# Programmable robot car for the micro:bit

**Who and why**
- A school-technology brand sells it in class sets to pupils of 8 to 14 who are learning to program. It is made under contract.
- Pupils should see the working parts, not a closed shell.

**What it does**
- Turns on the spot and reaches 0.5 m/s on a level floor.
- Carries a 150 g add-on on top, also up 5° ramps.
- Reports its travel in steps of 0.5 mm or finer.
- Follows dark lines 20 mm wide, crosses mat edges 1 mm high and measures the distance to walls ahead.
- Has coloured lights and sound, and obeys a handheld remote.

**What it must fit**
- micro:bit card: 51.6 mm wide, about 42 mm tall, edge 1.6 mm thick, 80 contacts at 1.27 mm pitch.
- One 18650 cell: 18.4 mm across, 65 to 69 mm long, swapped without tools and charged in the car from 5 V USB.
- M3 screws, and toy-brick pins of 4.8 mm at 8 mm pitch.
- Three 9 g servos (0.65 A each when stalled), eight signal ports and two I2C ports, on 2.54 mm pins.

**Limits**
- 120 mm wide, 130 mm long, 120 mm high; 180 g without cell and card.
- The card is pushed in with 40 N. Fitting an add-on presses on the top with 30 N, anywhere.
- Pupils lift the loaded car by a wheel or by its highest part.
- A reversed cell, or pushing the car while it is off, does no harm.
- Charging stops below 0 °C and above 45 °C.
- Indoor use; meets the EMC rules for school electronics.

**Business**
- 30,000 a year.
- Low price: schools compare class sets by cost.
- The maker assembles electronics and moulds plastics. Its regular suppliers cover presswork, machining, castings, extrusions, rubber, springs, finishing, motors and hardware.

# The design

## What the car weighs and who pushes on it

I allow 156 g for the car, 46 g for the cell, 9 g for the card and 150 g for the add-on: 361 g, or 3.5 N. Driving loads are small. Hands are the hard cases: 40 N on the card, 30 N on the top, and the car hanging from one part.

## The circuit board is the chassis

A moulded tray under the board is the usual answer. At 117 x 99 x 2 mm it adds about 24 g of ABS, a tool and more screws, and it hides the circuit. So the board itself, 1.6 mm FR4, carries everything.

The card socket stands 51 mm ahead of the axle and 28 mm behind the nose support. Of the 40 N, the nose takes 40 x 51/79 = 26 N. The board bends with 26 x 28 = 730 N mm over a width of about 90 mm, which is 19 MPa. FR4 bears many times that.

## Two driven wheels and a nose that skids

Steering by wheel speed turns the car on the spot with two motors and no linkage. Common yellow gear motors are about 70 mm long and lie at right angles to their shafts, so they would take more than half of the 130 mm length. N20 gear motors, 12 x 10 mm in section, fit in line across the board.

With 43 mm tyres and 260 rpm the car reaches 0.59 m/s. A 5° ramp takes 0.31 N and rolling drag, at 3 % of the weight, 0.11 N: 0.0045 N m per wheel against 0.01 rated. Starting at 0.3 m/s² raises that to 0.006 N m plus the rotor's own inertia, against 0.033 stalled.

A swivel castor kicks the nose aside when the car reverses, and a ball in a cup collects fluff. I use a double-cone roller, 13 mm across, that touches at one point and slides sideways in turns. Even with a third of the weight on it and a friction of 0.3, spinning the car needs 0.007 N m per wheel. The board's underside is 14.9 mm over the floor, so a 15 mm roller would touch it. The roller is too thick to mould solid, so it is turned from PA6. It snaps into a moulded acetal fork, whose toes clear the floor by 3.4 mm.

## The cell holds the nose down

Behind the ports only 15 mm of board remains, and the cell's holder is 21 mm wide. Moving the cell there would also shift the centre of mass back by 46 x 65/361 = 8 mm. It therefore lies across the board, 35 mm ahead of the axle. With the add-on over the middle of the deck, I estimate that the car rears at 3.2 m/s², and with the add-on over the rear studs at 1.3. Reaching full speed in 0.5 s would take 1.2 m/s², and a 5° ramp adds 0.9, so the controller takes 2 s, 0.3 m/s².

The holder is moulded in PP, whose lips can spring over the cell. Stamped spring-steel contacts take up the 4 mm spread in cell length.

## Eyes above the card

An ultrasonic sensor on the nose would stand in front of the card. On a mast, the lower edges of its transducers are 87 mm up, 22 mm over the card's top.

The mast and the add-on deck are one stamping of 1.5 mm aluminium 5052 with one bend. Three 38 mm pillars carry it, since three points cannot rock. Pressed at a rear corner with 30 N, the deck sees about 70 MPa; ABS of the same thickness would yield. Clinched steel studs give eight M3 threads on the deck, and soldered nuts two on the board. Four more nuts hold the feet.

## Feet that stand off the floor

The car stands on two wheels and a roller, and the deck reaches beyond that triangle. With no other support, 30 N behind the axle would tip the car on to its tail, and 30 N on a front corner would tip it sideways. So the board runs on behind the wheels to 38 mm from the axle, as wide as in front, and nylon standoffs under its corners serve as feet. The front ones are 12 mm long and end 2.9 mm over the floor; the rear ones are 10 mm long and end 4.9 mm over it. The top of a 5° ramp takes up 1.7 mm in front, and its bottom 3.1 mm behind. What is left clears a 1 mm mat edge.

A car that leans on to a front foot carries the hand 6 mm further out. The deck's edge is therefore cut back just ahead of the axle, where the deck is widest, so that the car doesn't lean there at all. The edge lies at most 1.7 mm outside the line from tyre to roller, where 30 N tips with 51 N mm. The car's own weight, 31 mm inside that line, holds it with 2.1 x 31 = 65 N mm. That leaves the hand 0.5 mm for tyres and motors that give. Without cell and card it leaves nothing: 1.5 x 34 = 51 N mm.

## Motors clamped, not wired

A moulded ABS bracket holds each motor down with two M2 screws from below. A rib under its roof leaves the feet 0.12 mm off the board, so tightening springs the roof and clamps the motor with an estimated 40 N. A bracket made to exact height would rattle or grip, by chance.

The motor's tags are soldered into a small encoder board, which stands on the main board on six solder fillets. These carry motor current and signals without a cable. A 14-pole magnet and two Hall latches give 28 x 50 = 1,400 counts per wheel turn, or 0.10 mm each.

The moulded ABS wheels push on to the D shafts by a slit sleeve, so they need no metal hub or grub screw. Moulded rubber tyres stretch over a rib on the rim. At this volume moulds and dies are worth their cost; in return, most moulded plastic walls lean by at least 0.6°.

## One cell for everything

Two stalled motors at 0.33 A and three stalled servos at 0.65 A take 2.6 A from a 3 A, 5 V step-up. At 3.0 V and 90 % efficiency that is 4.8 A from the cell, close under its 5 A resetting fuse. A MOSFET blocks a reversed cell. A 5.6 V Zener diode absorbs what the motors generate when the car is pushed. A thermistor under the cell permits charging from 3 to 44 °C.

Six reflective sensors look down from 8.4 mm. The inner pair, 10.6 mm apart, sits on a 20 mm line, and the next pair, 30 mm apart, sits outside it. The only cable is the ultrasonic sensor's four-wire lead, which runs down through a deck window and crosses no moving joint.

## Order of assembly and repair

The board is populated first, then the holder goes on with its contacts. Motors and brackets follow. Only after clamping are the encoder boards soldered, so their joints carry no clamp load. Then come fork, roller, feet, wheels, pillars, deck, sensor and lead. Cell and card need no tools. A motor change means unsoldering eight joints.

## Check against the brief

- **Working parts in sight:** met; no shell covers the board, motors or wheels.
- **Size:** met, 103 x 124 x 107 mm of 120 x 130 x 120.
- **Mass:** met by estimate, 156 g; to be weighed with the stronger brackets, for which 24 g are left.
- **Speed, ramp, travel steps:** speed and steps met by calculation, 0.59 m/s free and 0.56 with rolling drag, against 0.5, and 0.10 mm against 0.5; the ramp met with the add-on over the middle of the deck, 0.0045 N m of 0.01 rated. With the add-on over the rear studs, the centre of mass lies about 6 instead of 15 mm ahead of the axle, so the car rears at 3.2 x 6/15 = 1.3 m/s². The ramp takes 0.9 of that and the start 0.3. Only 0.1 m/s² is left, on an estimate, so the ramp isn't shown there and is to be tested. Before release, either weight must move forward or the instructions must keep the add-on off the rear studs; a start in 0.5 s would take 2.1 with the ramp and rear the car.
- **Turning on the spot, 1 mm mat edge:** met by calculation; lifting the roller over the edge takes 1.2 x 3.5/5.5 = 0.8 N, against 66/21.5 = 3.1 N from the stalled motors. Lifting both wheels takes 3.5 x 6.5 = 23 N mm of their 66. With the add-on over the rear studs, only 3.5 x 6 = 21 N mm hold the nose down, so a start against the edge is missed there, and calls for the same remedy as the ramp. Floor friction is to be tested.
- **Lines and distance:** to be tested. Low objects close to the nose lie under the ultrasonic beam. The front feet stand 1.4 mm from the outer line sensors, which may see them; if so, the feet have to stand further off.
- **Lights, sound, remote:** met, with two RGB lamps, a buzzer and an infrared receiver; the remote itself is not part of the car.
- **Card, cell, bricks, M3:** met. The deck's front edge overlaps the cell by about 4 mm, 18 mm above it, so the cell is eased forward on its way out. That leaves about 2 mm to the card's face, so the card may have to come out first. Brick pins, made for 8 mm beams, have end play in the 1.5 mm deck.
- **Ports:** met, with nine signal, three I2C and three servo ports. With everything stalled on a low cell, the 3.3 V loads come on top of the 4.8 A, and the fuse may open. The controller's software must therefore cut the motors in that case.
- **40 N on the card:** met, 19 MPa in the board and 10 MPa in the roller's stubs.
- **30 N on the top:** missed at the edges, and midway between the wheels with a low rib, by the motor clamps. With cell and card in, the car stays upright by calculation, which is to be tested, since tyres and motors that give can use up the margin. Pressed at the deck's rear edge, it leans back 8° on to its rear feet, which then stand 33 mm behind the axle and the hand 27 mm. Pressed at the deck's outer edge behind the axle, it leans back too, with the hand 2.6 mm outside the line from tyre to rear foot. That tips with 78 N mm, against 2.1 x 50 = 105 from the car's weight, but only 1.5 x 49 = 74 without cell and card, when the car can fall on its side. The deck's sides must therefore come in by about 1 mm beside the wheels. Pressed at a front corner, it leans 7° on to a front foot, with the hand 1 mm inside the line from tyre to foot. A foot takes up to 25 N, 30 mm from the nearest pillar or bracket: 750 N mm over about 40 mm of board, or 44 MPa, which FR4 bears. The clamp holds a motor down until its wheel carries about 40 x 13.3/32 = 17 N. Pressing midway between the wheels gives 16 N each, which is almost no margin, and a miss with a low rib, since the rib's height varies by up to 0.07 mm. Pressing at the deck's outer edge puts about 33 N on one wheel, and that motor rocks under its bracket. The effect on the encoder's solder is to be tested. Each bracket must hold 33 x 32/13.3 = 79 N even with the lowest rib; stress and creep of the ABS have to be worked out.
- **Lifting:** the mast sees 32 MPa, which it bears; the transducers' soldered pins and the wheel's hold on its shaft are to be tested.
- **Reversed cell, pushing, charging temperature:** provided for, to be tested. So is charging from 5 V USB, at 0.9 A, but the USB socket isn't drawn yet.
- **EMC:** to be tested; the motors have varistor rings.
- **Cost:** not costed.

Two more points stay open. The last gear of each motor lies outside the bracket, open to fluff, so the stronger brackets must reach over it. The PP holder sits close to its contacts' solder joints, which must be made quickly; how quickly has to be settled by trial before production.

The model that follows still lacks the stronger brackets, the narrower deck and the USB socket. They must be there before release, and so must the gentle start, in the controller's software.

design.py (build123d, millimetres) builds the pieces and their assembly, and ends with product, the parts list, where each made piece names the folder of its shop programs. Its other words: bodies: what moves as one, the first standing still; joins: how the copies of a body hold; joints: a tree, each at 0 in the pose drawn; flexible: thin and springy; couples: gears, screws, belts and cables; rolls: how it runs on the floor; cables: drawn only; order: each copy with the way it comes from, and how far; show: about six seconds of the product at work; set: formed after fitting; along: threaded on before the wire is fixed; carries: the load of its use; yearly: how many are made in a year; spec: the ratings, loads, sizes and flows of such a product; drives: what moves each axis; tools: tool points with their payload; unit: two parts of one bought reducer or screw; tolerances: datums, sizes and fits that matter, by piece. Part 1 of 2:

FILE: design.py
"""Maqueen Plus: a two-wheeled classroom robot car for the micro:bit. x along the axle, the nose toward -y."""
from math import cos, radians, sin, tan

from build123d import *


UP = (Align.CENTER, Align.CENTER, Align.MIN)
DOWN = (Align.CENTER, Align.CENTER, Align.MAX)
SIDES = (1, -1)  # the car's left, then its right
DRAFT, SHUT_OFF = 0.6, 3  # degrees: on moulded walls, and where a mould's halves close on each other

# Tyre
TYRE_D, TYRE_W, TYRE_SHOULDER = 43, 9, 0.9
TREAD_COUNT, TREAD_SLANT, GROOVE_W, GROOVE_DEPTH = 32, 24, 0.6, 0.6
TYRE_BORE = 36.4  # it is stretched onto the rim
TRACK = 90
AXLE_Z = TYRE_D / 2

# Wheel
RIM_D, RIM_BORE, DOME_H = 37.2, 33.8, 2
BEAD_W, BEAD_H = 2.4, 0.9  # rib that keeps the tyre on
HUB_D, HUB_BACK, HUB_BORE, HUB_SLIT = 6, 6.7, 3.4, 1.2
SLEEVE_D, SLEEVE_ROOT, SLEEVE_RELIEF, SLEEVE_GRIP = 5.2, 4, 1, 0.08  # the slit D sleeve is tight across the flat only: its jaws spring open and press the shaft on the flat
LEDGE_Y, LEDGE_T = 0.6, 1  # the shaft's end stops on a ledge over the flat
SPOKES, SPOKE_T, SPOKE_FORK, POCKET_R, POCKET_FLOOR_R, POCKET_DRAFT, WEB_T = 6, 1.3, 30, 0.65, 0.4, 0.8, 1.4
BOSS_CIRCLE_R = 10.3
BRICK_HOLE, BRICK_PITCH = 4.8, 8  # toy-brick pin standard
BRICK_BOSS_D, BRICK_COLLAR_D, BRICK_COLLAR_H = 7.8, 5.7, 0.8
SMALL_BOSS_D, SMALL_BOSS_HOLE = 4.8, 2.2
WHEEL_TURN = 36

# N20 gear motor: 12 x 10 body, 3 mm D shaft
MOTOR_W, MOTOR_H, GEARBOX_L, CAN_L, CAP_L, CAP_BOSS_H = 12, 10, 9, 13, 2, 0.7
GEAR_PLATE_T, GEAR_RATIO = 1, 50
SHAFT_D, SHAFT_FLAT, SHAFT_L, BUSH_D, BUSH_H = 3, 2.5, 10, 4, 0.8
ROTOR_SHAFT_D, REAR_SHAFT_L, ARMATURE_D, MOTOR_PLAY = 1, 4.5, 7, 0.06
FACE_HOLE, FACE_HOLE_X = 1.6, 4.5  # the gearbox's own M1.6 holes stay free
TAG_X, TAG_W, TAG_T = 4.8, 1.5, 0.3  # flat solder tags
MOTOR_X = 37  # the gearbox's front
MOTOR_BACK = GEARBOX_L + CAN_L + CAP_L + CAP_BOSS_H
MOTOR_RPM = 260
SHAFT_END = MOTOR_X + SHAFT_L - TRACK / 2  # past the middle of the wheel

# Encoder
ENCODER_W, ENCODER_H, ENCODER_T, ENCODER_HOLE = 14, 11.5, 1, 1.6
ENCODER_WAYS, ENCODER_PITCH, ENCODER_NOTCH = 6, 2, 0.7  # plated half holes in the edge that it stands on, each with a solder fillet to the main board
MAGNET_D, MAGNET_T, MAGNET_GAP = 8.6, 2, 1.8  # it clears the 1.2 high Hall latches by more than the rotor's end play
ENCODER_ROW = [(k - (ENCODER_WAYS - 1) / 2) * ENCODER_PITCH for k in range(ENCODER_WAYS)]
ENCODER_FOOT = -MOTOR_H / 2
ENCODER_X = MOTOR_X - MOTOR_BACK - ENCODER_T  # the face with the Hall latches

# Motor bracket
BRACKET_X, BRACKET_L, BRACKET_H, BRACKET_WALL, BRACKET_PLAY, BRACKET_EDGE_R = 26.3, 14.7, 11.3, 1.3, 0.15, 1.3
SADDLE_W, SADDLE_GRIP = 2.4, 0.12  # a rib under the roof holds the feet this far off the board; the screws spring the roof, which clamps the motor with 40 N
SIDE_RIB_D, SIDE_RIB_X, SIDE_RIB_GRIP = 1, (-5.5, 5.6), 0.05  # crush ribs that centre the can and the gearbox
EAR_Y, EAR_D, EAR_H = 9.4, 7.6, 4.4
KEY_T, KEY_H, KEY_LEAD = 1, 0.8, 0.3  # a wedge holds the gearbox's rear plate against two corner ribs
INSERT_D, INSERT_L = 3, 4

# Main board
BOARD_T = 1.6
BOARD_TOP = AXLE_Z - MOTOR_H / 2
BOARD_UNDER = BOARD_TOP - BOARD_T
NOSE_Y, TAIL_Y, BOARD_HALF, WAIST_HALF, ARCH_Y = -79, 38, 49.5, 39.3, -24
BOARD_OUTLINE = [  # left half from nose to tail: x, y, corner radius
    (22.3, NOSE_Y, 5), (BOARD_HALF, -46, 5), (BOARD_HALF, ARCH_Y, 1), (WAIST_HALF, ARCH_Y, 1.5),
    (WAIST_HALF, -ARCH_Y, 1.5), (BOARD_HALF, -ARCH_Y, 1), (BOARD_HALF, TAIL_Y, 5),  # the tail carries the rear feet
]
M2_CLEAR, FORK_CLEAR, M3_CLEAR = 2.2, 2.8, 3.2
LEAD, LEAD_HOLE, LEAD_TAIL = 0.5, 0.8, 0.9  # square component leads, their plated holes, and what stands through
TAG_SLOT = (0.7, 1.9)  # plated slot for a motor's tag or a cell contact's tail
TEST_HOLES, TEST_HOLE = [(36.6, -19.4), (36.6, -16.5)], 0.7

# Parts on the main board
NUT_D, NUT_H, NUT_SPIGOT_D, NUT_SPIGOT_L, NUT_HOLE = 5.6, 3, 4.2, 1.4, 4.3
NUTS = [(s * x, y) for x, y in ((27, -67.7), (44.8, -43.7), (44.8, 33)) for s in SIDES]
FRONT_FEET, REAR_FEET = NUTS[2:4], NUTS[4:]  # they screw into these nuts from below, and touch the floor only when a hand tips the car
FRONT_FOOT_L, REAR_FOOT_L, FOOT_AF, FOOT_STUD, FOOT_THREAD = 12, 10, 5.5, 6, 6
SOCKET_Y, SOCKET_L, SOCKET_W, SOCKET_H = -51, 56, 8.6, 15
CARD_W, CARD_T, CARD_DEPTH, CARD_WAYS, CARD_PITCH = 51.6, 1.6, 8, 40, 1.27  # micro:bit edge connector standard
SOCKET_TAIL_L, SOCKET_TAIL_T = 1.8, 0.25
SOCKET_TAIL_ROWS = (3.9, 1.3)  # the tails are staggered in two rows a side
LAMP_X, LAMP_Y, LAMP_D, LAMP_L, LAMP_FLANGE_D, LAMP_FLANGE_T = 18, -65, 8, 11, 9.2, 2
LAMP_LEG_REACH = 1.3
LAMP_LEGS = [(k - 1.5) * 1.27 for k in range(4)]
RECEIVER_Y, RECEIVER_W, RECEIVER_L, RECEIVER_H, RECEIVER_LENS_R, RECEIVER_LENS_Y = -74.6, 4, 5, 2.4, 1.4, -1
RECEIVER_LEAD_L, RECEIVER_LEAD_T, RECEIVER_PITCH = 1.5, 0.4, 2.54
BUZZER_AT, BUZZER_D, BUZZER_H = (-35.3, -51.4), 9, 5.5
BUZZER_PINS = [(-2, 0), (2, 0)]
LINE_L, LINE_W, LINE_H = 6.4, 4.9, 6.5  # ITR20001 reflective sensor
LINE_PINS = [(-1.4, -1.27), (-1.4, 1.27), (1.4, 1.27), (1.4, -1.27)]
LINE_SENSORS = [(s * x, y, turn) for x, y, turn in ((5.3, -60, 0), (15, -60, 0), (46.2, -36.3, 90)) for s in SIDES]
HEADER_PITCH, HEADER_PIN, HEADER_OUT, HEADER_TAIL, HEADER_HOLE, HEADER_Y = 2.54, 0.64, 6, 3, 1, 19
HEADER_ROW = [(0, k * HEADER_PITCH) for k in (-1, 0, 1)]
# Each port is a run of pins across the coloured bars: red is supply, black ground, green and blue are signals
I2C_X, I2C_BARS = 16.5, ("red", "black", "blue", "green")  # three ports, side by side along y
SERVO_X, SERVO_BARS = -28.5, ("green", "red", "black")  # three ports
GPIO_X, GPIO_Y, GPIO_BLOCKS, GPIO_BARS = -2, 17.8, 3, ("green", "red", "black")  # nine ports, side by side along x
PH_L, PH_W, PH_H, PH_WALL, PH_FLOOR, PH_OFFSET, PH_GRIP_H = 9.9, 4.5, 6, 0.55, 1.5, 0.55, 1.4  # JST PH, four ways
PH_PINS = [((k - 1.5) * 2, 0) for k in range(4)]
PLASTIC_GRIP = 0.04  # interference of a header's bar on its pins, and of a plug in its socket
PORT_AT = (-19, 18.5)  # the sensor lead's socket

# Cell holder
CELL_D, CELL_LONGEST = 18.4, 69  # 18650 cell standard: 65 long when bare, up to 69 with a button or a protection disc
HOLDER_Y, HOLDER_L, HOLDER_W, HOLDER_H, HOLDER_END_T, HOLDER_CORNER_R = -34.9, 77, 21.2, 21, 2, 1.8
HOLDER_FLOOR, HOLDER_FLAT, HOLDER_SKIN, CELL_PLAY = 1.4, 9.6, 1.3, 0.2
HOLDER_SIDE = [(27, 15, 3), (23, 11.5, 3), (13.5, 11.5, 1.5), (12.5, 6.4, 0.5)]  # top edge of a side wall: x, z, radius
HOLDER_INSIDE = HOLDER_L / 2 - HOLDER_END_T
BAND_W, BAND_T = 10, 0.6  # raised band down each end wall, behind the contact's pocket
HOLDER_WINDOWS = [(6, 2, 5.5), (16, 1.6, 2)]  # in the end walls: z, width, height
GUIDE_T, GUIDE_H, GUIDE_PLAY = 1.4, 19, 0.2  # the guides stop a cell before it overbends a leaf
LIP_X, LIP_L, LIP_GAP, LIP_Z = 29.5, 3, 17.6, (11, 13.3, 14.9)  # four lips over the cell's axis hold it with about 15 N: root, crest, top
PEG_D, PEG_HOLE, PEG_HEAD_D, PEG_HEAD_H = 2.4, 2.5, 4.2, 1.2  # heat-staked under the board
PEGS = [(-24, 3), (20, -3)]  # unlike, so that the holder goes on one way only
PAD_X, PAD_L, PAD_W, PAD_T, PAD_GRIP = -19, 6, 4, 2, 0.2  # a soft pad in the floor joins the cell to the charger's thermistor

# Cell contact: each leaf presses a cell of 65 with 3 N and one of 69 with 10 N; its tip then comes to rest on its back, and stops a cell's button
CONTACT_X, CONTACT_W, CONTACT_T, CONTACT_BACK, CONTACT_LEAF, CONTACT_TIP = 37.5, 6.8, 0.25, 16.4, 9.2, 1.9
CONTACT_FOLD, CONTACT_FOLD_R, CONTACT_NOSE, CONTACT_NOSE_R = 155, 1, 55, 2  # one plain fold, set high for a long leaf
CONTACT_TAIL_W, CONTACT_TAIL_L, CONTACT_CORNER_R = 1.5, 4.5, 0.4
WING_W, WING_H, WING_PLAY = 0.7, 9, 0.05  # wings that slide into a dovetail behind the guides
BARB_W, BARB_ROOT, BARB_L, BARB_RISE, BARB_SLOT = 1.4, 2.2, 5, 5, 0.4  # a tongue, set out by 5 degrees, snaps into the end wall's lower window

# Roller and its fork
ROLLER_Y, ROLLER_D, ROLLER_HALF_L, ROLLER_END_D, ROLLER_CROWN_R = -79, 13, 10.5, 4.4, 5
ROLLER_CONE, STUB_CHAMFER = 24, 0.4  # half the cones' angle; too thick to mould, the roller is turned
STUB_D, STUB_L, STUB_PLAY, SNAP_GAP = 3, 3.6, 0.3, 2.5  # the stub strains the acetal eye 3.5% on its way in
FORK_Y, FORK_W, FORK_T, FORK_GAP, FORK_ARM_T, FORK_EYE_R, FORK_TOE = -72, 8, 1.6, 21.6, 3.6, 4.2, 3.1
FORK_SCREW_X, FORK_BOSS_D, FORK_BOSS_H, FORK_PILOT, FORK_PILOT_DEPTH = 8.2, 5.6, 8.4, 2.1, 7.2
FORK_WEB_Y, FORK_WEB_T = 1, 1.4
FORK_EYE = (ROLLER_Y - FORK_Y, ROLLER_D / 2 - BOARD_UNDER)

# Deck
PILLAR_L, PILLAR_AF, PILLAR_THREAD = 38, 4.7, 8
PILLARS = [(26.5, -20), (-26.5, -20), (0, 10)]
DECK_T, DECK_BEND_R, DECK_FRONT = 1.5, 1.5, -25
DECK_Z = BOARD_TOP + PILLAR_L
MAST_Y, MAST_HALF, MAST_RELIEF = -27, 10.2, 1.5  # the mast's front face
MAST_ROOT = MAST_Y + DECK_T + DECK_BEND_R
DECK_OUTLINE = [  # left half from the mast to the tail: x, y, corner radius
    (MAST_HALF, MAST_ROOT + 1.3, 0.7), (MAST_HALF + MAST_RELIEF, MAST_ROOT + 1.3, 0.7), (MAST_HALF + MAST_RELIEF, DECK_FRONT, 0.8),
    (23.3, DECK_FRONT, 1.5), (28.3, -30, 2), (36, -30, 2), (41, -25, 2), (41, -15, 1.5), (50, -1, 2), (50, 14, 2),
    (42, 22, 2), (26, 22, 2), (22.5, 19, 1.5),
]
DECK_WINDOW = [(4.8, 10.8, 0.8), (22, 10.8, 2), (27.6, 5, 0.8), (10, 5, 2)]
DECK_HOLE, DECK_SLOT_X, DECK_SLOT_L = 3.2, 7.6, 8
DECK_HOLES = [(s * x, y) for x, y in ((7.5, 15.5), (15, 15.5), (25, 15.5), (20, 0)) for s in SIDES]
BRICK_HOLES = [(s * 44, 6 + k * BRICK_PITCH) for k in (-1, 0, 1) for s in SIDES]
STUD_D, STUD_PITCH, DECK_STUD_L, MAST_STUD_L = 4.2, 15, 5, 4
DECK_STUDS = [(s * 35, k * STUD_PITCH) for k in (-1, 0, 1) for s in SIDES] + [(s * STUD_PITCH / 2, -STUD_PITCH) for s in SIDES]
MAST_STUDS = [s * x for x in (STUD_PITCH, STUD_PITCH / 2) for s in SIDES]
MAST_STUD_Z = 25.5  # over the deck's underside
MAST_HEAD = [(MAST_HALF, 20.5, 1), (17, 20.5, 3), (20.5, MAST_STUD_Z, 3), (17, 30.5, 3)]  # x, z, radius
MAST_WINDOW_W, MAST_WINDOW_Z, MAST_WINDOW_R = 10, (4.5, 20.5), 1

# Ultrasonic sensor; its heights count from the screws
SENSOR_OUTLINE = [(6.4, 4.5, 1), (11.5, -4.3, 1.5), (19.6, -4.3, 1.5), (30, 15.2, 2), (23.5, 27, 1.5), (9.5, 27, 1), (8, 24.5, 1)]
TRANSDUCER_X, TRANSDUCER_Y, TRANSDUCER_D, TRANSDUCER_H = 16.8, 15.2, 16, 12.2
GRILLE_T, GRILLE_SLOTS, GRILLE_SLOT_W, GRILLE_EYE = 0.8, (2.7, 4.4, 6.1), 0.9, 2.6
TRANSDUCER_PINS, TRANSDUCER_PIN_D, TRANSDUCER_HOLE = [(0, -5), (0, 5)], 1, 1.3
SENSOR_PORT_Y = 22.2
SENSOR_FRONT = MAST_Y + DECK_T - MAST_STUD_L - BOARD_T
SENSOR_Z = DECK_Z + MAST_STUD_Z


def mirrored(half):
    """A whole outline from its left half."""
    return half + [(-x, y, r) for x, y, r in reversed(half)]


def rounded(corners):
    """A face through corners (x, y, radius)."""
    with BuildSketch(mode=Mode.PRIVATE) as outline:
        with BuildLine():
            Polyline([(x, y) for x, y, _ in corners], close=True)
        make_face()
        for x, y, r in corners:
            if r:
                fillet(outline.vertices().sort_by_distance((x, y, 0))[0], r)
    face = outline.sketch.face()
    return face if face.normal_at().Z > 0 else -face


def spread(places, points):
    """Points of a footprint at each of its places (x, y, turn)."""
    return [(x + u * cos(radians(a)) - v * sin(radians(a)), y + u * sin(radians(a)) + v * cos(radians(a))) for x, y, a in places for u, v in points]


def leads(points, top, bottom, side=LEAD):
    """Straight square leads of a component."""
    with BuildPart() as pins:
        with BuildSketch(Plane.XY.offset(bottom)):
            with Locations(*points):
                Rectangle(side, side)
        extrude(amount=top - bottom)
    return pins.part


def bent_leads(row, rise, start, reach):
    """Square leads that run along +y from start to reach at the height rise, then down through the main board."""
    with BuildPart() as pins:
        for x in row:
            with BuildSketch(Plane.YZ.offset(x)):
                add(rounded([(start, rise + LEAD / 2, 0), (reach + LEAD / 2, rise + LEAD / 2, 0.6), (reach + LEAD / 2, -BOARD_T - LEAD_TAIL, 0),
                             (reach - LEAD / 2, -BOARD_T - LEAD_TAIL, 0), (reach - LEAD / 2, rise - LEAD / 2, 0.1), (start, rise - LEAD / 2, 0)]))
            extrude(amount=LEAD / 2, both=True)
    return pins.part


# ---------------------------------------------------------------- boards

def header_block(colours, x, y, turn=0):
    """Bars side by side round x, y: the colour and the place (x, y, turn) of each."""
    row = [((k - (len(colours) - 1) / 2) * HEADER_PITCH, 0) for k in range(len(colours))]
    return [(colour, (*at, turn)) for colour, at in zip(colours, spread([(x, y, turn)], row))]


HEADER_BLOCKS = [
    header_block(I2C_BARS, I2C_X, HEADER_Y), header_block(SERVO_BARS, SERVO_X, HEADER_Y),
    *[header_block(GPIO_BARS, GPIO_X + (k - (GPIO_BLOCKS - 1) / 2) * len(HEADER_ROW) * HEADER_PITCH, GPIO_Y, 90) for k in range(GPIO_BLOCKS)],
]
HEADERS = {colour: [at for block in HEADER_BLOCKS for bar, at in block if bar == colour] for colour in ("black", "red", "blue", "green")}
HEADER_HOLES = spread([at for places in HEADERS.values() for at in places], HEADER_ROW)
EAR_HOLES = [(s * BRACKET_X, k * EAR_Y) for s in SIDES for k in SIDES]
FORK_HOLES = [(s * FORK_SCREW_X, FORK_Y) for s in SIDES]
PEG_HOLES = [(x, HOLDER_Y + y) for x, y in PEGS]
CONTACT_HOLES = [(s * (CONTACT_X - CONTACT_T / 2), HOLDER_Y) for s in SIDES]


def make_main_board():
    lead_holes = [
        *spread(LINE_SENSORS, LINE_PINS), *spread([(*BUZZER_AT, 0)], BUZZER_PINS), *spread([(*PORT_AT, 0)], PH_PINS),
        *[(s * LAMP_X + x, LAMP_Y + LAMP_LEG_REACH) for s in SIDES for x in LAMP_LEGS],
    ]
    with BuildPart() as board:
        with BuildSketch():
            add(rounded(mirrored(BOARD_OUTLINE)))
            for points, d in ((PILLARS, M3_CLEAR), (NUTS, NUT_HOLE), (EAR_HOLES, M2_CLEAR), (FORK_HOLES, FORK_CLEAR), (PEG_HOLES, PEG_HOLE),
                              (TEST_HOLES, TEST_HOLE), (lead_holes, LEAD_HOLE), (HEADER_HOLES, HEADER_HOLE)):
                with Locations(*points):
                    Circle(d / 2, mode=Mode.SUBTRACT)
            with Locations(*CONTACT_HOLES):
                SlotOverall(TAG_SLOT[1], TAG_SLOT[0], rotation=90, mode=Mode.SUBTRACT)
        extrude(amount=BOARD_T)
    return board.part


def make_sensor_board():
    """The transducers stand on its underside, which looks ahead; the circuit is on the back."""
    with BuildPart() as board:
        with BuildSketch():
            add(rounded(mirrored(SENSOR_OUTLINE)))
            with Locations(*[(s * STUD_PITCH, 0) for s in SIDES]):
                Circle(M3_CLEAR / 2, mode=Mode.SUBTRACT)
            with Locations(*spread([(s * TRANSDUCER_X, TRANSDUCER_Y, 0) for s in SIDES], TRANSDUCER_PINS)):
                Circle(TRANSDUCER_HOLE / 2, mode=Mode.SUBTRACT)
            with Locations(*spread([(0, SENSOR_PORT_Y, 0)], PH_PINS)):
                Circle(LEAD_HOLE / 2, mode=Mode.SUBTRACT)
        extrude(amount=BOARD_T)
    return board.part


ENCODER_OUTLINE = mirrored([(ENCODER_W / 2, ENCODER_FOOT, 0), (ENCODER_W / 2, ENCODER_FOOT + ENCODER_H, 1.5)])


def make_encoder_board():
    with BuildPart() as board:
        with BuildSketch():
            add(rounded(ENCODER_OUTLINE))
            Circle(ENCODER_HOLE / 2, mode=Mode.SUBTRACT)
            with Locations(*[(s * TAG_X, 0) for s in SIDES]):
                SlotOverall(TAG_SLOT[1], TAG_SLOT[0], rotation=90, mode=Mode.SUBTRACT)
            with Locations(*[(x, ENCODER_FOOT) for x in ENCODER_ROW]):
                Circle(ENCODER_NOTCH / 2, mode=Mode.SUBTRACT)
        extrude(amount=ENCODER_T)
    return board.part


# ---------------------------------------------------------------- stamped pieces

DECK_WINDOWS = [[(s * x, k * y, r) for x, y, r in DECK_WINDOW] for s in SIDES for k in SIDES]
MAST_WINDOW = mirrored([(MAST_WINDOW_W / 2, z, MAST_WINDOW_R) for z in MAST_WINDOW_Z])


def make_deck():
    bend_top = DECK_T + DECK_BEND_R
    with BuildPart() as deck:
        with BuildSketch():
            add(rounded(mirrored([(MAST_HALF, MAST_ROOT, 0), *DECK_OUTLINE])))
            for window in DECK_WINDOWS:
                add(rounded(window), mode=Mode.SUBTRACT)
            with Locations(*[(s * DECK_SLOT_X, 0) for s in SIDES]):
                SlotOverall(DECK_SLOT_L, DECK_HOLE, mode=Mode.SUBTRACT)
            for points, d in ((DECK_HOLES, DECK_HOLE), (PILLARS, M3_CLEAR), (BRICK_HOLES, BRICK_HOLE), (DECK_STUDS, STUD_D)):
                with Locations(*points):
                    Circle(d / 2, mode=Mode.SUBTRACT)
        extrude(amount=DECK_T)
        with BuildSketch(Plane.YZ):  # the bend
            with Locations((MAST_ROOT, bend_top)):
                Circle(bend_top)
                Circle(DECK_BEND_R, mode=Mode.SUBTRACT)
                Rectangle(bend_top, bend_top, align=Align.MAX, mode=Mode.INTERSECT)
        extrude(amount=MAST_HALF, both=True)
        with BuildSketch(Plane.XZ.offset(-MAST_Y)):  # the mast
            add(rounded(mirrored([(MAST_HALF, bend_top, 0), *MAST_HEAD])))
            add(rounded(MAST_WINDOW), mode=Mode.SUBTRACT)
            with Locations(*[(x, MAST_STUD_Z) for x in MAST_STUDS]):
                Circle(STUD_D / 2, mode=Mode.SUBTRACT)
        extrude(amount=-DECK_T)
    return deck.part


CONTACT_BACK_OUTLINE = [  # half width, height, corner radius: the solder tail, the shoulder that stands on the holder's floor, and the wing
    (CONTACT_TAIL_W / 2, -CONTACT_TAIL_L, CONTACT_CORNER_R), (CONTACT_TAIL_W / 2, 0, CONTACT_T / 2), (CONTACT_W / 2 + WING_W, 0, CONTACT_CORNER_R),
    (CONTACT_W / 2 + WING_W, WING_H, CONTACT_CORNER_R), (CONTACT_W / 2, WING_H + WING_W, CONTACT_CORNER_R),
]
BARB_OUTLINE = mirrored([  # the slot round the tongue
    (BARB_W / 2 + BARB_SLOT, BARB_ROOT + BARB_L + BARB_SLOT, BARB_SLOT), (BARB_W / 2 + BARB_SLOT, BARB_ROOT - BARB_SLOT, CONTACT_T / 2),
    (BARB_W / 2, BARB_ROOT - BARB_SLOT, CONTACT_T / 2), (BARB_W / 2, BARB_ROOT + BARB_L, CONTACT_T / 2),
])


def make_cell_contact():
    """Its back lies on x = 0 and the leaf stands toward -x, as it is before a cell goes in."""
    with BuildPart() as contact:
        with BuildSketch(Plane.YZ):
            add(rounded(mirrored([*CONTACT_BACK_OUTLINE, (CONTACT_W / 2, CONTACT_BACK, 0)])))
            add(rounded(BARB_OUTLINE), mode=Mode.SUBTRACT)
            with Locations((0, BARB_ROOT)):
                Rectangle(BARB_W + BARB_SLOT, BARB_L, align=(Align.CENTER, Align.MIN), mode=Mode.SUBTRACT)
        extrude(amount=-CONTACT_T)
        with Locations(Location((0, 0, BARB_ROOT), (0, BARB_RISE, 0))):
            with Locations((0, 0, -CONTACT_T / 5)):
                Box(CONTACT_T, BARB_W, BARB_L, align=(Align.MAX, Align.CENTER, Align.MIN))
        with BuildLine(Plane.XZ) as path:
            fold = JernArc((-CONTACT_T / 2, CONTACT_BACK), (0, 1), CONTACT_FOLD_R + CONTACT_T / 2, CONTACT_FOLD)
            leaf = PolarLine(fold @ 1, CONTACT_LEAF, 90 + CONTACT_FOLD)
            nose = JernArc(leaf @ 1, leaf % 1, CONTACT_NOSE_R + CONTACT_T / 2, CONTACT_NOSE)
            PolarLine(nose @ 1, CONTACT_TIP, 90 + CONTACT_FOLD + CONTACT_NOSE)
        with BuildSketch(Plane.XY.offset(CONTACT_BACK)):
            with Locations((-CONTACT_T / 2, 0)):
                Rectangle(CONTACT_T, CONTACT_W)
        sweep(path=path.line)
    return contact.part


# ---------------------------------------------------------------- moulded pieces

def hub_relief():
    """The hollow in the wheel's back that parts the sleeve's jaws from the web and the spokes"""
    depth, lean = SLEEVE_ROOT + TYRE_W / 2, radians(180 / SPOKES)
    with BuildPart(mode=Mode.PRIVATE) as relief:
        with BuildSketch(Plane.XY.offset(SLEEVE_ROOT)):
            Circle(SLEEVE_D / 2 + SLEEVE_RELIEF)
        extrude(amount=-depth, taper=-SHUT_OFF)
        with BuildSketch(Plane.XY.offset(SLEEVE_ROOT)):  # behind the flat, two spokes and the web carry the sleeve over their whole depth
            add(rounded(mirrored([(y * tan(lean) + SPOKE_T / 2 / cos(lean), y, 0) for y in (SHAFT_D / 2, HUB_D)])))
        extrude(amount=-depth, taper=DRAFT, mode=Mode.SUBTRACT)
    return relief.part


def make_wheel():
    """The mould parts at z = 0, the middle of the rim; the domed face looks to +z."""
    half, top = TYRE_W / 2, TYRE_W / 2 + DOME_H
    lean = half * tan(radians(DRAFT))
    with BuildPart() as wheel:
        with BuildSketch(Plane.XZ):
            with BuildLine():
                Polyline((0, top), (0, -half), (RIM_D / 2 - lean, -half), (RIM_D / 2, -BEAD_W / 2),
                         (RIM_D / 2 + BEAD_H - lean, -BEAD_W / 2 + 0.3), (RIM_D / 2 + BEAD_H, 0), (RIM_D / 2 + BEAD_H - lean, BEAD_W / 2 - 0.3),
                         (RIM_D / 2, BEAD_W / 2), (RIM_D / 2 - lean, half))
                TangentArc((0, top), (RIM_D / 2 - lean, half), tangent=(1, 0))
            make_face()
            add(rounded([(0, SHAFT_END, 0), (HUB_BORE / 2 - lean, SHAFT_END, 0), (HUB_BORE / 2 - lean / 2, SLEEVE_ROOT, 0),
                         (HUB_BORE / 2, top, 0), (0, top, 0)]), mode=Mode.SUBTRACT)
        revolve(axis=Axis.Z)
        with BuildSketch(mode=Mode.PRIVATE) as pockets:  # what the hub, the bosses and the forked spokes leave open
            Circle(RIM_BORE / 2)
            Circle(HUB_D / 2, mode=Mode.SUBTRACT)
            with PolarLocations(BOSS_CIRCLE_R, SPOKES):
                Rectangle(BOSS_CIRCLE_R, SPOKE_T, align=(Align.MAX, Align.CENTER), mode=Mode.SUBTRACT)
                for s in SIDES:
                    Rectangle(BOSS_CIRCLE_R, SPOKE_T, rotation=s * SPOKE_FORK, align=(Align.MIN, Align.CENTER), mode=Mode.SUBTRACT)
            with PolarLocations(BOSS_CIRCLE_R, SPOKES // 2, 360 / SPOKES):
                Circle(BRICK_BOSS_D / 2, mode=Mode.SUBTRACT)
            with PolarLocations(BOSS_CIRCLE_R, SPOKES // 2):
                Circle(SMALL_BOSS_D / 2, mode=Mode.SUBTRACT)
            fillet(pockets.vertices(), POCKET_R)
        extrude(Pos(0, 0, top) * pockets.sketch, amount=top + half - WEB_T, dir=(0, 0, -1), taper=POCKET_DRAFT, mode=Mode.SUBTRACT)
        fillet(wheel.edges().filter_by_position(Axis.Z, WEB_T - half - 0.1, WEB_T - half + 0.1), POCKET_FLOOR_R)
        for start, d in ((360 / SPOKES, BRICK_HOLE), (0, SMALL_BOSS_HOLE)):
            with Locations((0, 0, -half)), PolarLocations(BOSS_CIRCLE_R, SPOKES // 2, start):
                Cone(d / 2 - lean, d / 2 + 1.5 * lean, top + half, align=UP, mode=Mode.SUBTRACT)
        with Locations((0, 0, half + DOME_H / 2 - BRICK_COLLAR_H)), PolarLocations(BOSS_CIRCLE_R, SPOKES // 2, 360 / SPOKES):
            Cone(BRICK_COLLAR_D / 2, BRICK_COLLAR_D / 2 + 0.1, DOME_H + BRICK_COLLAR_H, align=UP, mode=Mode.SUBTRACT)
        add(hub_relief(), mode=Mode.SUBTRACT)
        with BuildSketch(Plane.XZ):  # the sleeve's jaws stand free in the relief
            add(rounded([(0, SHAFT_END, 0), (HUB_BORE / 2 - lean, SHAFT_END, 0), (HUB_BORE / 2 - lean / 2, SLEEVE_ROOT, 0), (SLEEVE_D / 2, SLEEVE_ROOT, 0),
                         (SLEEVE_D / 2 - (SLEEVE_ROOT + HUB_BACK) * tan(radians(DRAFT)), -HUB_BACK, 0), (0, -HUB_BACK, 0)]))
        revolve(axis=Axis.Z)
        with BuildSketch(Plane.XY.offset(SHAFT_END)):
            Circle(HUB_BORE / 2 + lean)
            with Locations((0, LEDGE_Y)):
                Rectangle(HUB_D, HUB_D, align=(Align.CENTER, Align.MIN), mode=Mode.INTERSECT)
        extrude(amount=LEDGE_T)
        with BuildSketch(Plane.XY.offset(SHAFT_END)):  # N20 D shaft
            with Locations((0, SLEEVE_GRIP)):
                Circle(SHAFT_D / 2)
            with Locations((0, SHAFT_FLAT - SHAFT_D / 2)):
                Rectangle(SHAFT_D, SHAFT_D, align=(Align.CENTER, Align.MIN), mode=Mode.SUBTRACT)
        extrude(amount=-SHAFT_END - HUB_BACK, mode=Mode.SUBTRACT)
        chamfer(wheel.faces().sort_by(Axis.Z)[0].inner_wires()[0].edges(), 0.3)
        with BuildSketch(Plane.XY.offset(SHAFT_END)) as slit:  # opposite the flat, between two spokes
            Rectangle(HUB_SLIT, SLEEVE_D / 2 + SLEEVE_RELIEF / 2 + 0.2, align=(Align.CENTER, Align.MAX))
        for reach in (top, -SHAFT_END - HUB_BACK):
            extrude(slit.sketch, amount=reach, taper=-DRAFT, mode=Mode.SUBTRACT)
    return wheel.part


def make_tyre():
    half, floor = TYRE_W / 2, TYRE_D / 2 - GROOVE_DEPTH
    with BuildPart() as tyre:
        with BuildSketch(Plane.XZ):
            side = [(TYRE_BORE / 2 + BEAD_H, BEAD_W / 2 - 0.3, 0), (TYRE_BORE / 2, BEAD_W / 2, 0), (TYRE_BORE / 2, half - 0.6, 0), (RIM_D / 2, half, 0),
                    (TYRE_D / 2, half, TYRE_SHOULDER), (TYRE_D / 2, GROOVE_W / 2, 0), (floor, GROOVE_W / 2, 0)]
            add(rounded(side + [(r, -z, edge) for r, z, edge in reversed(side)]))
        revolve(axis=Axis.Z)
        for s, stagger in zip(SIDES, (0, 180 / TREAD_COUNT)):  # two rows of slanted grooves, half a pitch apart
            with PolarLocations(floor, TREAD_COUNT, stagger):
                with Locations(Location((0, 0, s * half / 2), (s * TREAD_SLANT, 0, 0))):
                    Box(2 * GROOVE_DEPTH, GROOVE_W, half / cos(radians(TREAD_SLANT)), align=(Align.MIN, Align.CENTER, Align.CENTER), mode=Mode.SUBTRACT)
    return tyre.part


def bracket_tunnel():
    """Section of the motor's room in its bracket, across x."""
    half = MOTOR_W / 2 + BRACKET_PLAY
    return rounded(mirrored([(half + MOTOR_H * tan(radians(DRAFT)), 0, 0), (half, MOTOR_H + BRACKET_PLAY, 0)]))


def bracket_side():
    """The bracket's outline, seen along y; the ends lean, since the mould's halves close on each other there"""
    return rounded(mirrored([(BRACKET_L / 2, 0, 0), (BRACKET_L / 2 - BRACKET_H * tan(radians(SHUT_OFF)), BRACKET_H, 0)]))


def make_motor_bracket():
    """The motor's shaft points to +x. Heights count as they are once the feet are drawn down on the board."""
    roof, plate_back = MOTOR_H + BRACKET_PLAY, MOTOR_X - GEARBOX_L - BRACKET_X
    plate_front, rib_y = plate_back + GEAR_PLATE_T, MOTOR_W / 2 - SIDE_RIB_GRIP + SIDE_RIB_D / 2
    with BuildPart() as bracket:
        with BuildSketch():
            Rectangle(BRACKET_L, MOTOR_W + 2 * (BRACKET_PLAY + BRACKET_WALL))
        extrude(amount=BRACKET_H, taper=DRAFT)
        fillet(bracket.edges().filter_by(Axis.X).group_by(Axis.Z)[-1], BRACKET_EDGE_R)
        with BuildSketch():
            SlotCenterToCenter(2 * EAR_Y, EAR_D, rotation=90)
        extrude(amount=EAR_H, taper=2 * DRAFT)
        with BuildSketch(Plane.YZ):
            add(bracket_tunnel())
        extrude(amount=BRACKET_L, both=True, mode=Mode.SUBTRACT)
        with BuildSketch(Plane.YZ):  # the saddle
            add(rounded(mirrored([(SADDLE_W / 2, MOTOR_H - SADDLE_GRIP, 0), (SADDLE_W / 2 + SADDLE_GRIP + BRACKET_PLAY, roof, 0)])))
        extrude(amount=BRACKET_L / 2, both=True)
        with BuildSketch(Plane.XZ):
            add(bracket_side())
        extrude(amount=EAR_Y + EAR_D, both=True, mode=Mode.INTERSECT)
        with BuildSketch(Plane.XZ):  # the wedge drops in ahead of the gearbox's rear plate
            add(rounded([(plate_front, roof, 0), (plate_front, MOTOR_H - SADDLE_GRIP, 0), (plate_front + KEY_LEAD, MOTOR_H - KEY_H, 0),
                         (plate_front + KEY_T, MOTOR_H - KEY_H, 0), (plate_front + KEY_T, roof, 0)]))
        extrude(amount=MOTOR_W / 4, both=True)
        with BuildSketch(Plane.YZ.offset(plate_back)):  # corner ribs behind it, over the can's shoulders
            for s in SIDES:
                add(rounded([(s * (MOTOR_W / 2 + 0.3), MOTOR_H + 0.3, 0), (s * (MOTOR_W / 2 - 2.4), MOTOR_H + 0.3, 0), (s * (MOTOR_W / 2 + 0.3), MOTOR_H - 2.4, 0)]))
        extrude(amount=-KEY_T)
        with Locations(*[(x, s * rib_y, MOTOR_H / 2 - 1) for x in SIDE_RIB_X for s in SIDES]):
            Cylinder(SIDE_RIB_D / 2, MOTOR_H / 2 + 1 + BRACKET_PLAY, align=UP)
            Cone(SIDE_RIB_D / 8, SIDE_RIB_D / 2, 2, align=DOWN)  # lead-in
        with Locations(*[(0, s * EAR_Y) for s in SIDES]):
            Cylinder(INSERT_D / 2, EAR_H, align=UP, mode=Mode.SUBTRACT)
    return bracket.part


def fork_keyhole():
    """The roller's bearing and the throat that its stub snaps through, across x."""
    with BuildSketch(mode=Mode.PRIVATE) as keyhole:
        with Locations(FORK_EYE):
            with Locations((0, -STUB_PLAY / 2)):  # the stub bears on the top of the eye
                Circle((STUB_D + STUB_PLAY) / 2)
            add(rounded(mirrored([(SNAP_GAP / 2, 0, 0), (SNAP_GAP / 2, -STUB_D / 2 - 0.2, 0), (STUB_D / 2 + 0.3, -FORK_EYE_R, 0)])))
    return keyhole.sketch


def fork_hollows():
    """The roots of the arms are cored out from the top"""
    with BuildPart(mode=Mode.PRIVATE) as hollows:
        with BuildSketch():
            with Locations(*[(s * (FORK_GAP + FORK_ARM_T) / 2, -0.6) for s in SIDES]):
                SlotOverall(FORK_W - 3.4, 1.4, rotation=90)
        extrude(amount=-3.4, taper=2 * DRAFT)
    return hollows.part


def make_roller_fork():
    """The top, z = 0, lies under the board; the arms lean forward."""
    eye_y, eye_z = FORK_EYE
    toe, outer = eye_z - FORK_TOE, FORK_GAP / 2 + FORK_ARM_T
    with BuildPart() as arm:
        with BuildSketch(Plane.YZ.offset(FORK_GAP / 2 - 1)):
            add(rounded([(FORK_W / 2, 0, 0), (-FORK_W / 2, 0, 0), (eye_y - FORK_EYE_R - 0.6, eye_z + 0.6, FORK_EYE_R), (eye_y - FORK_EYE_R + 1.4, toe, 1.2),
                         (eye_y + FORK_EYE_R - 1, toe, 1.2), (eye_y + FORK_EYE_R, eye_z - 0.6, 2), (FORK_W / 2 - 0.1, -FORK_T, 0)]))
        extrude(amount=FORK_ARM_T + 2)
        with BuildSketch(Plane.XZ):  # it thins toward the toe
            lean = -toe * tan(radians(DRAFT))
            add(rounded([(FORK_GAP / 2, 0, 0), (outer, 0, 0), (outer - lean, toe, 0), (FORK_GAP / 2 + lean, toe, 0)]))
        extrude(amount=2 * FORK_W, both=True, mode=Mode.INTERSECT)
        flanks = arm.faces().sort_by(SortBy.AREA)[-2:]
        fillet([e for flank in flanks for e in flank.edges() if e.center().Z < -FORK_T and e.center().Y < eye_y + FORK_EYE_R or e.length > FORK_W + 0.5], 0.9)
        with BuildSketch(Plane.YZ):
            add(fork_keyhole())
        extrude(amount=outer, mode=Mode.SUBTRACT)
    with BuildPart() as fork:
        with BuildSketch():
            Rectangle(FORK_GAP + FORK_ARM_T, FORK_W)
        extrude(amount=-FORK_T, taper=2 * DRAFT)
        add(arm.part)
        mirror(arm.part, Plane.YZ)
        with BuildSketch():  # screw bosses, and the web behind the roller that ties them to each other
            with Locations(*[(s * FORK_SCREW_X, 0) for s in SIDES]):
                Circle(FORK_BOSS_D / 2)
            with Locations((0, FORK_WEB_Y)):
                Rectangle(2 * FORK_SCREW_X, FORK_WEB_T)
        extrude(amount=-FORK_BOSS_H, taper=DRAFT)
        with Locations(*[(s * FORK_SCREW_X, 0) for s in SIDES]):
            Cylinder(FORK_PILOT / 2, FORK_PILOT_DEPTH, align=DOWN, mode=Mode.SUBTRACT)
        add(fork_hollows(), mode=Mode.SUBTRACT)
    return fork.part


def make_roller():
    """A double cone with a round crown, in one piece with its two stub axles."""
    end = ROLLER_HALF_L + STUB_L
    with BuildPart() as roller:
        with BuildSketch(Plane.XZ):
            with BuildLine():
                crown = JernArc((ROLLER_D / 2, 0), (0, 1), ROLLER_CROWN_R, ROLLER_CONE)
                Polyline(crown @ 1, (ROLLER_END_D / 2, ROLLER_HALF_L), (STUB_D / 2, ROLLER_HALF_L), (STUB_D / 2, end - STUB_CHAMFER),
                         (STUB_D / 2 - STUB_CHAMFER, end), (0, end), (0, 0), (ROLLER_D / 2, 0))
            make_face()
            mirror(about=Plane.XZ)
        revolve(axis=Axis.Z)
    return roller.part


def holder_window(z, width, height):
    with BuildSketch(mode=Mode.PRIVATE) as window:
        with Locations((0, z)):
            RectangleRounded(width, height, 0.4)
    return window.sketch


def holder_hollows():
    """What is cored out under the holder's cheeks"""
    skirt, foot = HOLDER_W / 2 - HOLDER_SKIN, HOLDER_FLAT / 2 + 0.6
    with BuildPart(mode=Mode.PRIVATE) as hollows:
        with BuildSketch(Plane.YZ):
            for s in SIDES:
                add(rounded([(s * foot, 0, 0), (s * skirt, 0, 0), (s * (skirt - 0.1), skirt - 0.1 - foot, 0.5)]))
        extrude(amount=HOLDER_INSIDE, both=True)
        with BuildSketch():
            Rectangle(2 * HOLDER_INSIDE - 1, 2 * HOLDER_W)
        extrude(amount=HOLDER_H, taper=2 * DRAFT, mode=Mode.INTERSECT)
    return hollows.part


def lip_windows():
    """The ways through the cheeks by which the lips' undersides are moulded"""
    root, crest, _ = LIP_Z
    wall, inner = (CELL_D + CELL_PLAY) / 2 + 0.15, LIP_GAP / 2 - 0.6
    lean = crest * tan(radians(SHUT_OFF))
    with BuildPart(mode=Mode.PRIVATE) as windows:
        with BuildSketch(Plane.YZ):
            for s in SIDES:
                add(rounded([(s * (inner - lean), 0, 0), (s * (wall + root * tan(radians(DRAFT))), 0, 0), (s * wall, root, 0),
                             (s * LIP_GAP / 2, crest, 0), (s * inner, crest, 0)]))
        extrude(amount=HOLDER_INSIDE, both=True)
        with BuildSketch(Plane.XZ):
            with Locations(*[(s * LIP_X, 0) for s in SIDES]):
                add(rounded(mirrored([(LIP_L / 2 + 0.1 + lean, 0, 0), (LIP_L / 2 + 0.1, crest, 0)])))
        extrude(amount=HOLDER_W, both=True, mode=Mode.INTERSECT)
    return windows.part


def make_cell_holder(staked=True):
    """An open trough for an 18650 cell; z = 0 lies on the board."""
    lean = HOLDER_H * tan(radians(DRAFT))
    inner = (CELL_D + CELL_PLAY) / 2
    knee = HOLDER_FLOOR + inner - HOLDER_FLAT / 2
    stop, way, wing = (CELL_LONGEST + CELL_PLAY) / 2, CONTACT_W / 2 + GUIDE_PLAY, CONTACT_W / 2 + WING_W + WING_PLAY
    with BuildPart() as room:  # flat floor, 45 degree cheeks, and the side walls cut down for the fingers
        with BuildSketch(Plane.YZ):
            add(rounded(mirrored([(HOLDER_FLAT / 2, HOLDER_FLOOR, 1), (inner, knee, 0), (inner + lean, HOLDER_H + 1, 0)])))
        extrude(amount=HOLDER_L / 2, both=True)
        with BuildSketch(Plane.XZ):
            add(rounded(mirrored([(HOLDER_L / 2, HOLDER_H + 1, 0), (HOLDER_L / 2, HOLDER_SIDE[0][1], 0), *HOLDER_SIDE])))
        extrude(amount=HOLDER_W, both=True)
        with BuildSketch(Plane.XZ):
            add(rounded(mirrored([(HOLDER_INSIDE, HOLDER_FLOOR, 0), (HOLDER_INSIDE + lean, HOLDER_H + 1, 0)])))
        extrude(amount=HOLDER_W, both=True, mode=Mode.INTERSECT)
    with BuildPart() as holder:
        with BuildSketch():
            RectangleRounded(HOLDER_L, HOLDER_W, 0.8)
            Rectangle(HOLDER_L + 2 * BAND_T, BAND_W)
        extrude(amount=HOLDER_H, taper=DRAFT)
        with BuildSketch(Plane.YZ):
            add(rounded(mirrored([(HOLDER_W / 2 + 0.3, 0, 0), (HOLDER_W / 2 - 0.3, HOLDER_H, HOLDER_CORNER_R)])))
        extrude(amount=HOLDER_L, both=True, mode=Mode.INTERSECT)
        add(room.part, mode=Mode.SUBTRACT)
        add(holder_hollows(), mode=Mode.SUBTRACT)
        for s in SIDES:
            with BuildSketch(Plane.YZ.offset(s * LIP_X)):
                for k in SIDES:
                    add(rounded([(k * (inner + 0.5), LIP_Z[0], 0), (k * (inner + 0.15), LIP_Z[0], 0), (k * LIP_GAP / 2, LIP_Z[1], 0), (k * (inner + 0.2), LIP_Z[2], 0)]))
            extrude(amount=LIP_L / 2, both=True)
            with BuildSketch(Plane.XY.offset(HOLDER_FLOOR - 0.2)):  # guides beside the contact
                with Locations(*[(s * (stop + CONTACT_X) / 2, k * (way + GUIDE_T / 2)) for k in SIDES]):
                    Rectangle(CONTACT_X - stop, GUIDE_T)
            extrude(amount=GUIDE_H - HOLDER_FLOOR, taper=DRAFT)
            with BuildSketch(Plane.XY.offset(HOLDER_FLOOR)):  # the contact's dovetail pocket
                pocket = [(way - 0.1, HOLDER_INSIDE - 0.2, 0), (wing, CONTACT_X - CONTACT_T - WING_PLAY, 0), (wing, CONTACT_X, 0)]
                add(rounded([(s * x, y, r) for y, x, r in mirrored(pocket)]))
            extrude(amount=HOLDER_H, taper=-DRAFT, mode=Mode.SUBTRACT)
            with BuildSketch(Plane.YZ.offset(s * CONTACT_X)):
                for window in HOLDER_WINDOWS:
                    add(holder_window(*window))
            extrude(amount=s * HOLDER_END_T, mode=Mode.SUBTRACT)
            with Locations((s * CONTACT_X, 0)):  # way for the solder tail
                Box(1, TAG_SLOT[1], HOLDER_FLOOR, align=(Align.MAX if s > 0 else Align.MIN, Align.CENTER, Align.MIN), mode=Mode.SUBTRACT)
        add(lip_windows(), mode=Mode.SUBTRACT)
        with Locations((PAD_X, 0)):
            Box(PAD_L - PAD_GRIP, PAD_W - PAD_GRIP, HOLDER_FLOOR, align=UP, mode=Mode.SUBTRACT)
        with Locations(*PEGS):  # as moulded, a peg is longer by what makes its head
            Cylinder(PEG_D / 2, BOARD_T + (0 if staked else PEG_HEAD_H * (PEG_HEAD_D / PEG_D) ** 2), align=DOWN)
            if staked:
                with Locations((0, 0, -BOARD_T)):
                    Cylinder(PEG_HEAD_D / 2, PEG_HEAD_H, align=DOWN)
        if not staked:
            chamfer(holder.edges().group_by(Axis.Z)[0], 0.3)
    return holder.part


# ---------------------------------------------------------------- bought: gear motor (shaft along +z, front at z = 0)

def make_gearbox():
    with BuildPart() as gearbox:
        with Locations((0, 0, 0), (0, 0, -4.6), (0, 0, GEAR_PLATE_T - GEARBOX_L)):
            Box(MOTOR_W, MOTOR_H, GEAR_PLATE_T, align=DOWN)
        with Locations(*[(s * (MOTOR_W / 2 - 1.1), -s * (MOTOR_H / 2 - 1.1)) for s in SIDES]):
            Cylinder(1, GEARBOX_L, align=DOWN)  # posts
        for s in SIDES:  # layshafts with their wheels, drawn toothless and as one with the plates
            with Locations((s * 3.6, s * 1.6)):
                Cylinder(0.5, GEARBOX_L, align=DOWN)
                with Locations((0, 0, -6.6), (0, 0, -3.6)):
                    Cylinder(2.2, 0.6, align=DOWN)
        with Locations(*[(s * FACE_HOLE_X, 0) for s in SIDES]):
            Hole(FACE_HOLE / 2, GEAR_PLATE_T)
        Cylinder(BUSH_D / 2, BUSH_H, align=UP)
        Cylinder((SHAFT_D + MOTOR_PLAY) / 2, 2 * GEARBOX_L, mode=Mode.SUBTRACT)
    return gearbox.part


def motor_section():
    with BuildSketch(mode=Mode.PRIVATE) as section:
        Circle(MOTOR_W / 2)
        Rectangle(MOTOR_W, MOTOR_H, mode=Mode.INTERSECT)
    return section.sketch


def make_motor_can():
    with BuildPart() as can:
        with BuildSketch(Plane.XY.offset(-GEARBOX_L)):
            add(motor_section())
        extrude(amount=-CAN_L)
        with Locations((0, 0, -GEARBOX_L - 1)):
            Cylinder(ARMATURE_D / 2 + 0.25, CAN_L, align=DOWN, mode=Mode.SUBTRACT)  # between the field magnets
        Cylinder((ROTOR_SHAFT_D + MOTOR_PLAY) / 2, MOTOR_BACK, align=DOWN, mode=Mode.SUBTRACT)
    return can.part


def make_motor_cap():
    with BuildPart() as cap:
        with BuildSketch(Plane.XY.offset(-GEARBOX_L - CAN_L)):
            add(motor_section())
        extrude(amount=-CAP_L)
        with Locations((0, 0, -MOTOR_BACK)):
            Cylinder(2.5, CAP_BOSS_H, align=UP)
        Cylinder((ROTOR_SHAFT_D + MOTOR_PLAY) / 2, MOTOR_BACK, align=DOWN, mode=Mode.SUBTRACT)
    return cap.part


def make_motor_tags():
    with BuildPart() as tags:
        with Locations(*[(s * TAG_X, 0, CAP_BOSS_H - MOTOR_BACK) for s in SIDES]):
            Box(TAG_T, TAG_W, CAP_BOSS_H + ENCODER_T + 0.6, align=DOWN)
    return tags.part


def make_motor_rotor():
    with BuildPart() as rotor:
        with Locations((0, 0, -6)):
            Cylinder(ROTOR_SHAFT_D / 2, MOTOR_BACK + REAR_SHAFT_L - 6, align=DOWN)
            Cylinder(1.3, 1.8, align=DOWN)  # pinion
        with Locations((0, 0, -GEARBOX_L - 1.1)):
            Cylinder(1.2, CAN_L - 1.2, align=DOWN)  # spacer and commutator
        with Locations((0, 0, -GEARBOX_L - 2)):
            Cylinder(ARMATURE_D / 2, 8, align=DOWN)
    return rotor.part


def make_output_shaft():
    with BuildPart() as shaft:
        with Locations((0, 0, -5.5)):
            Cylinder(SHAFT_D / 2, SHAFT_L + 5.5, align=UP)
        chamfer(shaft.edges().group_by(Axis.Z)[-1], 0.2)
        with Locations((0, SHAFT_FLAT - SHAFT_D / 2, BUSH_H + 0.2)):
            Box(SHAFT_D, SHAFT_D, SHAFT_L, align=(Align.CENTER, Align.MIN, Align.MIN), mode=Mode.SUBTRACT)
        with BuildSketch(Plane.XY.offset(-GEAR_PLATE_T - 0.1)):  # last wheel of the train
            Circle(2.8)
            with PolarLocations(2.9, 20):
                Rectangle(0.8, 0.45)
        extrude(amount=-2)
    return shaft.part


def make_encoder_magnet():
    with BuildPart() as magnet:
        Cylinder(MAGNET_D / 2, MAGNET_T, align=UP)
        chamfer(magnet.edges().filter_by(GeomType.CIRCLE), 0.3)
        Cylinder(ROTOR_SHAFT_D / 2 - 0.01, MAGNET_T, align=UP, mode=Mode.SUBTRACT)
    return magnet.part


# ---------------------------------------------------------------- bought: parts on the boards (z = 0 on the board)

CARD_WAYS_X = [(k - (CARD_WAYS - 1) / 2) * CARD_PITCH for k in range(CARD_WAYS)]


def make_card_socket():
    with BuildPart() as socket:
        with Locations((0, 0, SOCKET_TAIL_T)):
            Box(SOCKET_L, SOCKET_W, SOCKET_H - SOCKET_TAIL_T, align=UP)
        chamfer(socket.edges().filter_by(Axis.Z), 0.5)
        with Locations(*[(s * (SOCKET_L / 2 - 1.2), 0) for s in SIDES]):
            Box(1.4, SOCKET_W - 1, SOCKET_TAIL_T, align=UP)  # feet
        with Locations((0, 0, SOCKET_H)):
            Box(CARD_W + 0.4, CARD_T + 0.3, CARD_DEPTH, align=DOWN, mode=Mode.SUBTRACT)
        chamfer(socket.faces().sort_by(Axis.Z)[-1].inner_wires()[0].edges(), 0.4)
        with BuildSketch(Plane.XY.offset(SOCKET_H)):  # a window over each contact
            with GridLocations(CARD_PITCH, 5, CARD_WAYS, 2):
                Rectangle(0.7, 1.3)
        extrude(amount=-2, mode=Mode.SUBTRACT)
    return socket.part


def make_card_contacts():
    """The solder tails under the socket and the blades that line its slot."""
    with BuildPart() as contacts:
        with BuildSketch():
            with Locations(*[(x, s * SOCKET_TAIL_ROWS[k % 2]) for k, x in enumerate(CARD_WAYS_X) for s in SIDES]):
                Rectangle(0.5, SOCKET_TAIL_L)
        extrude(amount=SOCKET_TAIL_T)
        with BuildSketch(Plane.XY.offset(SOCKET_H - 1.2)):
            with GridLocations(CARD_PITCH, CARD_T, CARD_WAYS, 2):
                Rectangle(0.5, 0.3)
        extrude(amount=-4)
    return contacts.part


def make_thermal_pad():
    with BuildPart() as pad:
        Box(PAD_L, PAD_W, PAD_T, align=UP)
    return pad.part


def make_lamp():
    """An 8 mm LED that lies on its flange and points to -y."""
    with BuildPart() as lamp:
        with BuildSketch(Plane.XY.offset(LAMP_FLANGE_D / 2)):
            add(rounded([(0, 0, 0), (LAMP_FLANGE_D / 2, 0, 0.3), (LAMP_FLANGE_D / 2, -LAMP_FLANGE_T, 0.2), (LAMP_D / 2, -LAMP_FLANGE_T, 0),
                         (LAMP_D / 2, -LAMP_L, LAMP_D / 2 - 0.1), (0, -LAMP_L, 0)]))
        revolve(axis=Axis((0, 0, LAMP_FLANGE_D / 2), (0, 1, 0)))
    return lamp.part


def make_lamp_legs():
    return bent_leads(LAMP_LEGS, LAMP_FLANGE_D / 2, 0, LAMP_LEG_REACH)


def make_infrared_receiver():
    with BuildPart() as receiver:
        with BuildSketch():
            RectangleRounded(RECEIVER_W, RECEIVER_L, 0.3)
        extrude(amount=RECEIVER_H)
        with Locations((0, RECEIVER_LENS_Y, RECEIVER_H)):
            Sphere(RECEIVER_LENS_R)
    return receiver.part

def make_infrared_receiver_leads():
    with BuildPart() as tails:
        with GridLocations(RECEIVER_W + RECEIVER_LEAD_L, RECEIVER_PITCH, 2, 2):
            Box(RECEIVER_LEAD_L, LEAD, RECEIVER_LEAD_T, align=UP)
    return tails.part


def make_buzzer():
    with BuildPart() as buzzer:
        Cylinder(BUZZER_D / 2, BUZZER_H, align=UP)
        fillet(buzzer.edges().group_by(Axis.Z)[-1], 0.3)
        with Locations((0, 0, BUZZER_H)):
            Hole(0.8, 2)
        add(make_buzzer_pins(), mode=Mode.SUBTRACT)
    return buzzer.part


def make_buzzer_pins():
    """Potted in the buzzer's base."""
    return leads(BUZZER_PINS, 1.5, -BOARD_T - LEAD_TAIL)


def make_line_sensor():
    with BuildPart() as sensor:
        with BuildSketch():
            RectangleRounded(LINE_L, LINE_W, 1)
        extrude(amount=LINE_H)
        with Locations(*[(s * LINE_L / 4, 0, LINE_H) for s in SIDES]):
            Hole(1.35, 1.6)
        with Locations(*[(s * LINE_L / 4, 0, LINE_H - 1.6) for s in SIDES]):
            Sphere(1.25)
    return sensor.part


def make_line_sensor_pins():
    return leads(LINE_PINS, 0, -BOARD_T - LEAD_TAIL)


def make_header_pin():
    return leads([(0, 0)], HEADER_PITCH + HEADER_OUT, -HEADER_TAIL, HEADER_PIN)


def make_header_bar():
    with BuildPart() as bar:
        with BuildSketch():
            Rectangle(HEADER_PITCH - 1, (len(HEADER_ROW) - 1) * HEADER_PITCH)
            with Locations(*HEADER_ROW):
                RectangleRounded(HEADER_PITCH - 0.1, HEADER_PITCH - 0.1, 0.5)
                Rectangle(HEADER_PIN - PLASTIC_GRIP, HEADER_PIN - PLASTIC_GRIP, mode=Mode.SUBTRACT)
        extrude(amount=HEADER_PITCH)
    return bar.part


def make_lead_socket_pins():
    return leads(PH_PINS, PH_H - 1, -BOARD_T - LEAD_TAIL)


def make_lead_socket():
    with BuildPart() as socket:
        with Locations((0, -PH_OFFSET)):
            Box(PH_L, PH_W, PH_H, align=UP)
            with Locations((0, 0, PH_FLOOR)):
                Box(PH_L - 2 * PH_WALL, PH_W - 2 * PH_WALL, PH_H, align=UP, mode=Mode.SUBTRACT)
            with Locations((0, PH_W / 2, PH_FLOOR + 0.8)):
                Box(3.4, 3 * PH_WALL, PH_H, align=UP, mode=Mode.SUBTRACT)  # keyway
        add(make_lead_socket_pins(), mode=Mode.SUBTRACT)
    return socket.part


def make_lead_plug():
    """Drawn where it sits in its socket."""
    with BuildPart() as plug:
        with Locations((0, -PH_OFFSET, PH_FLOOR)):
            Box(PH_L - 2 * PH_WALL + PLASTIC_GRIP, PH_W - 2 * PH_WALL + PLASTIC_GRIP, PH_H - PH_FLOOR, align=UP)
        with Locations((0, -PH_OFFSET, PH_H)):
            Box(PH_L - 2 * PH_WALL, PH_W - 2 * PH_WALL, PH_GRIP_H, align=UP)
        with Locations((0, PH_W / 2 - PH_OFFSET - PH_WALL, PH_FLOOR + 1.2)):
            Box(3, 1.6 * PH_WALL, 2, align=UP)  # key
        add(make_lead_socket_pins(), mode=Mode.SUBTRACT)
    return plug.part
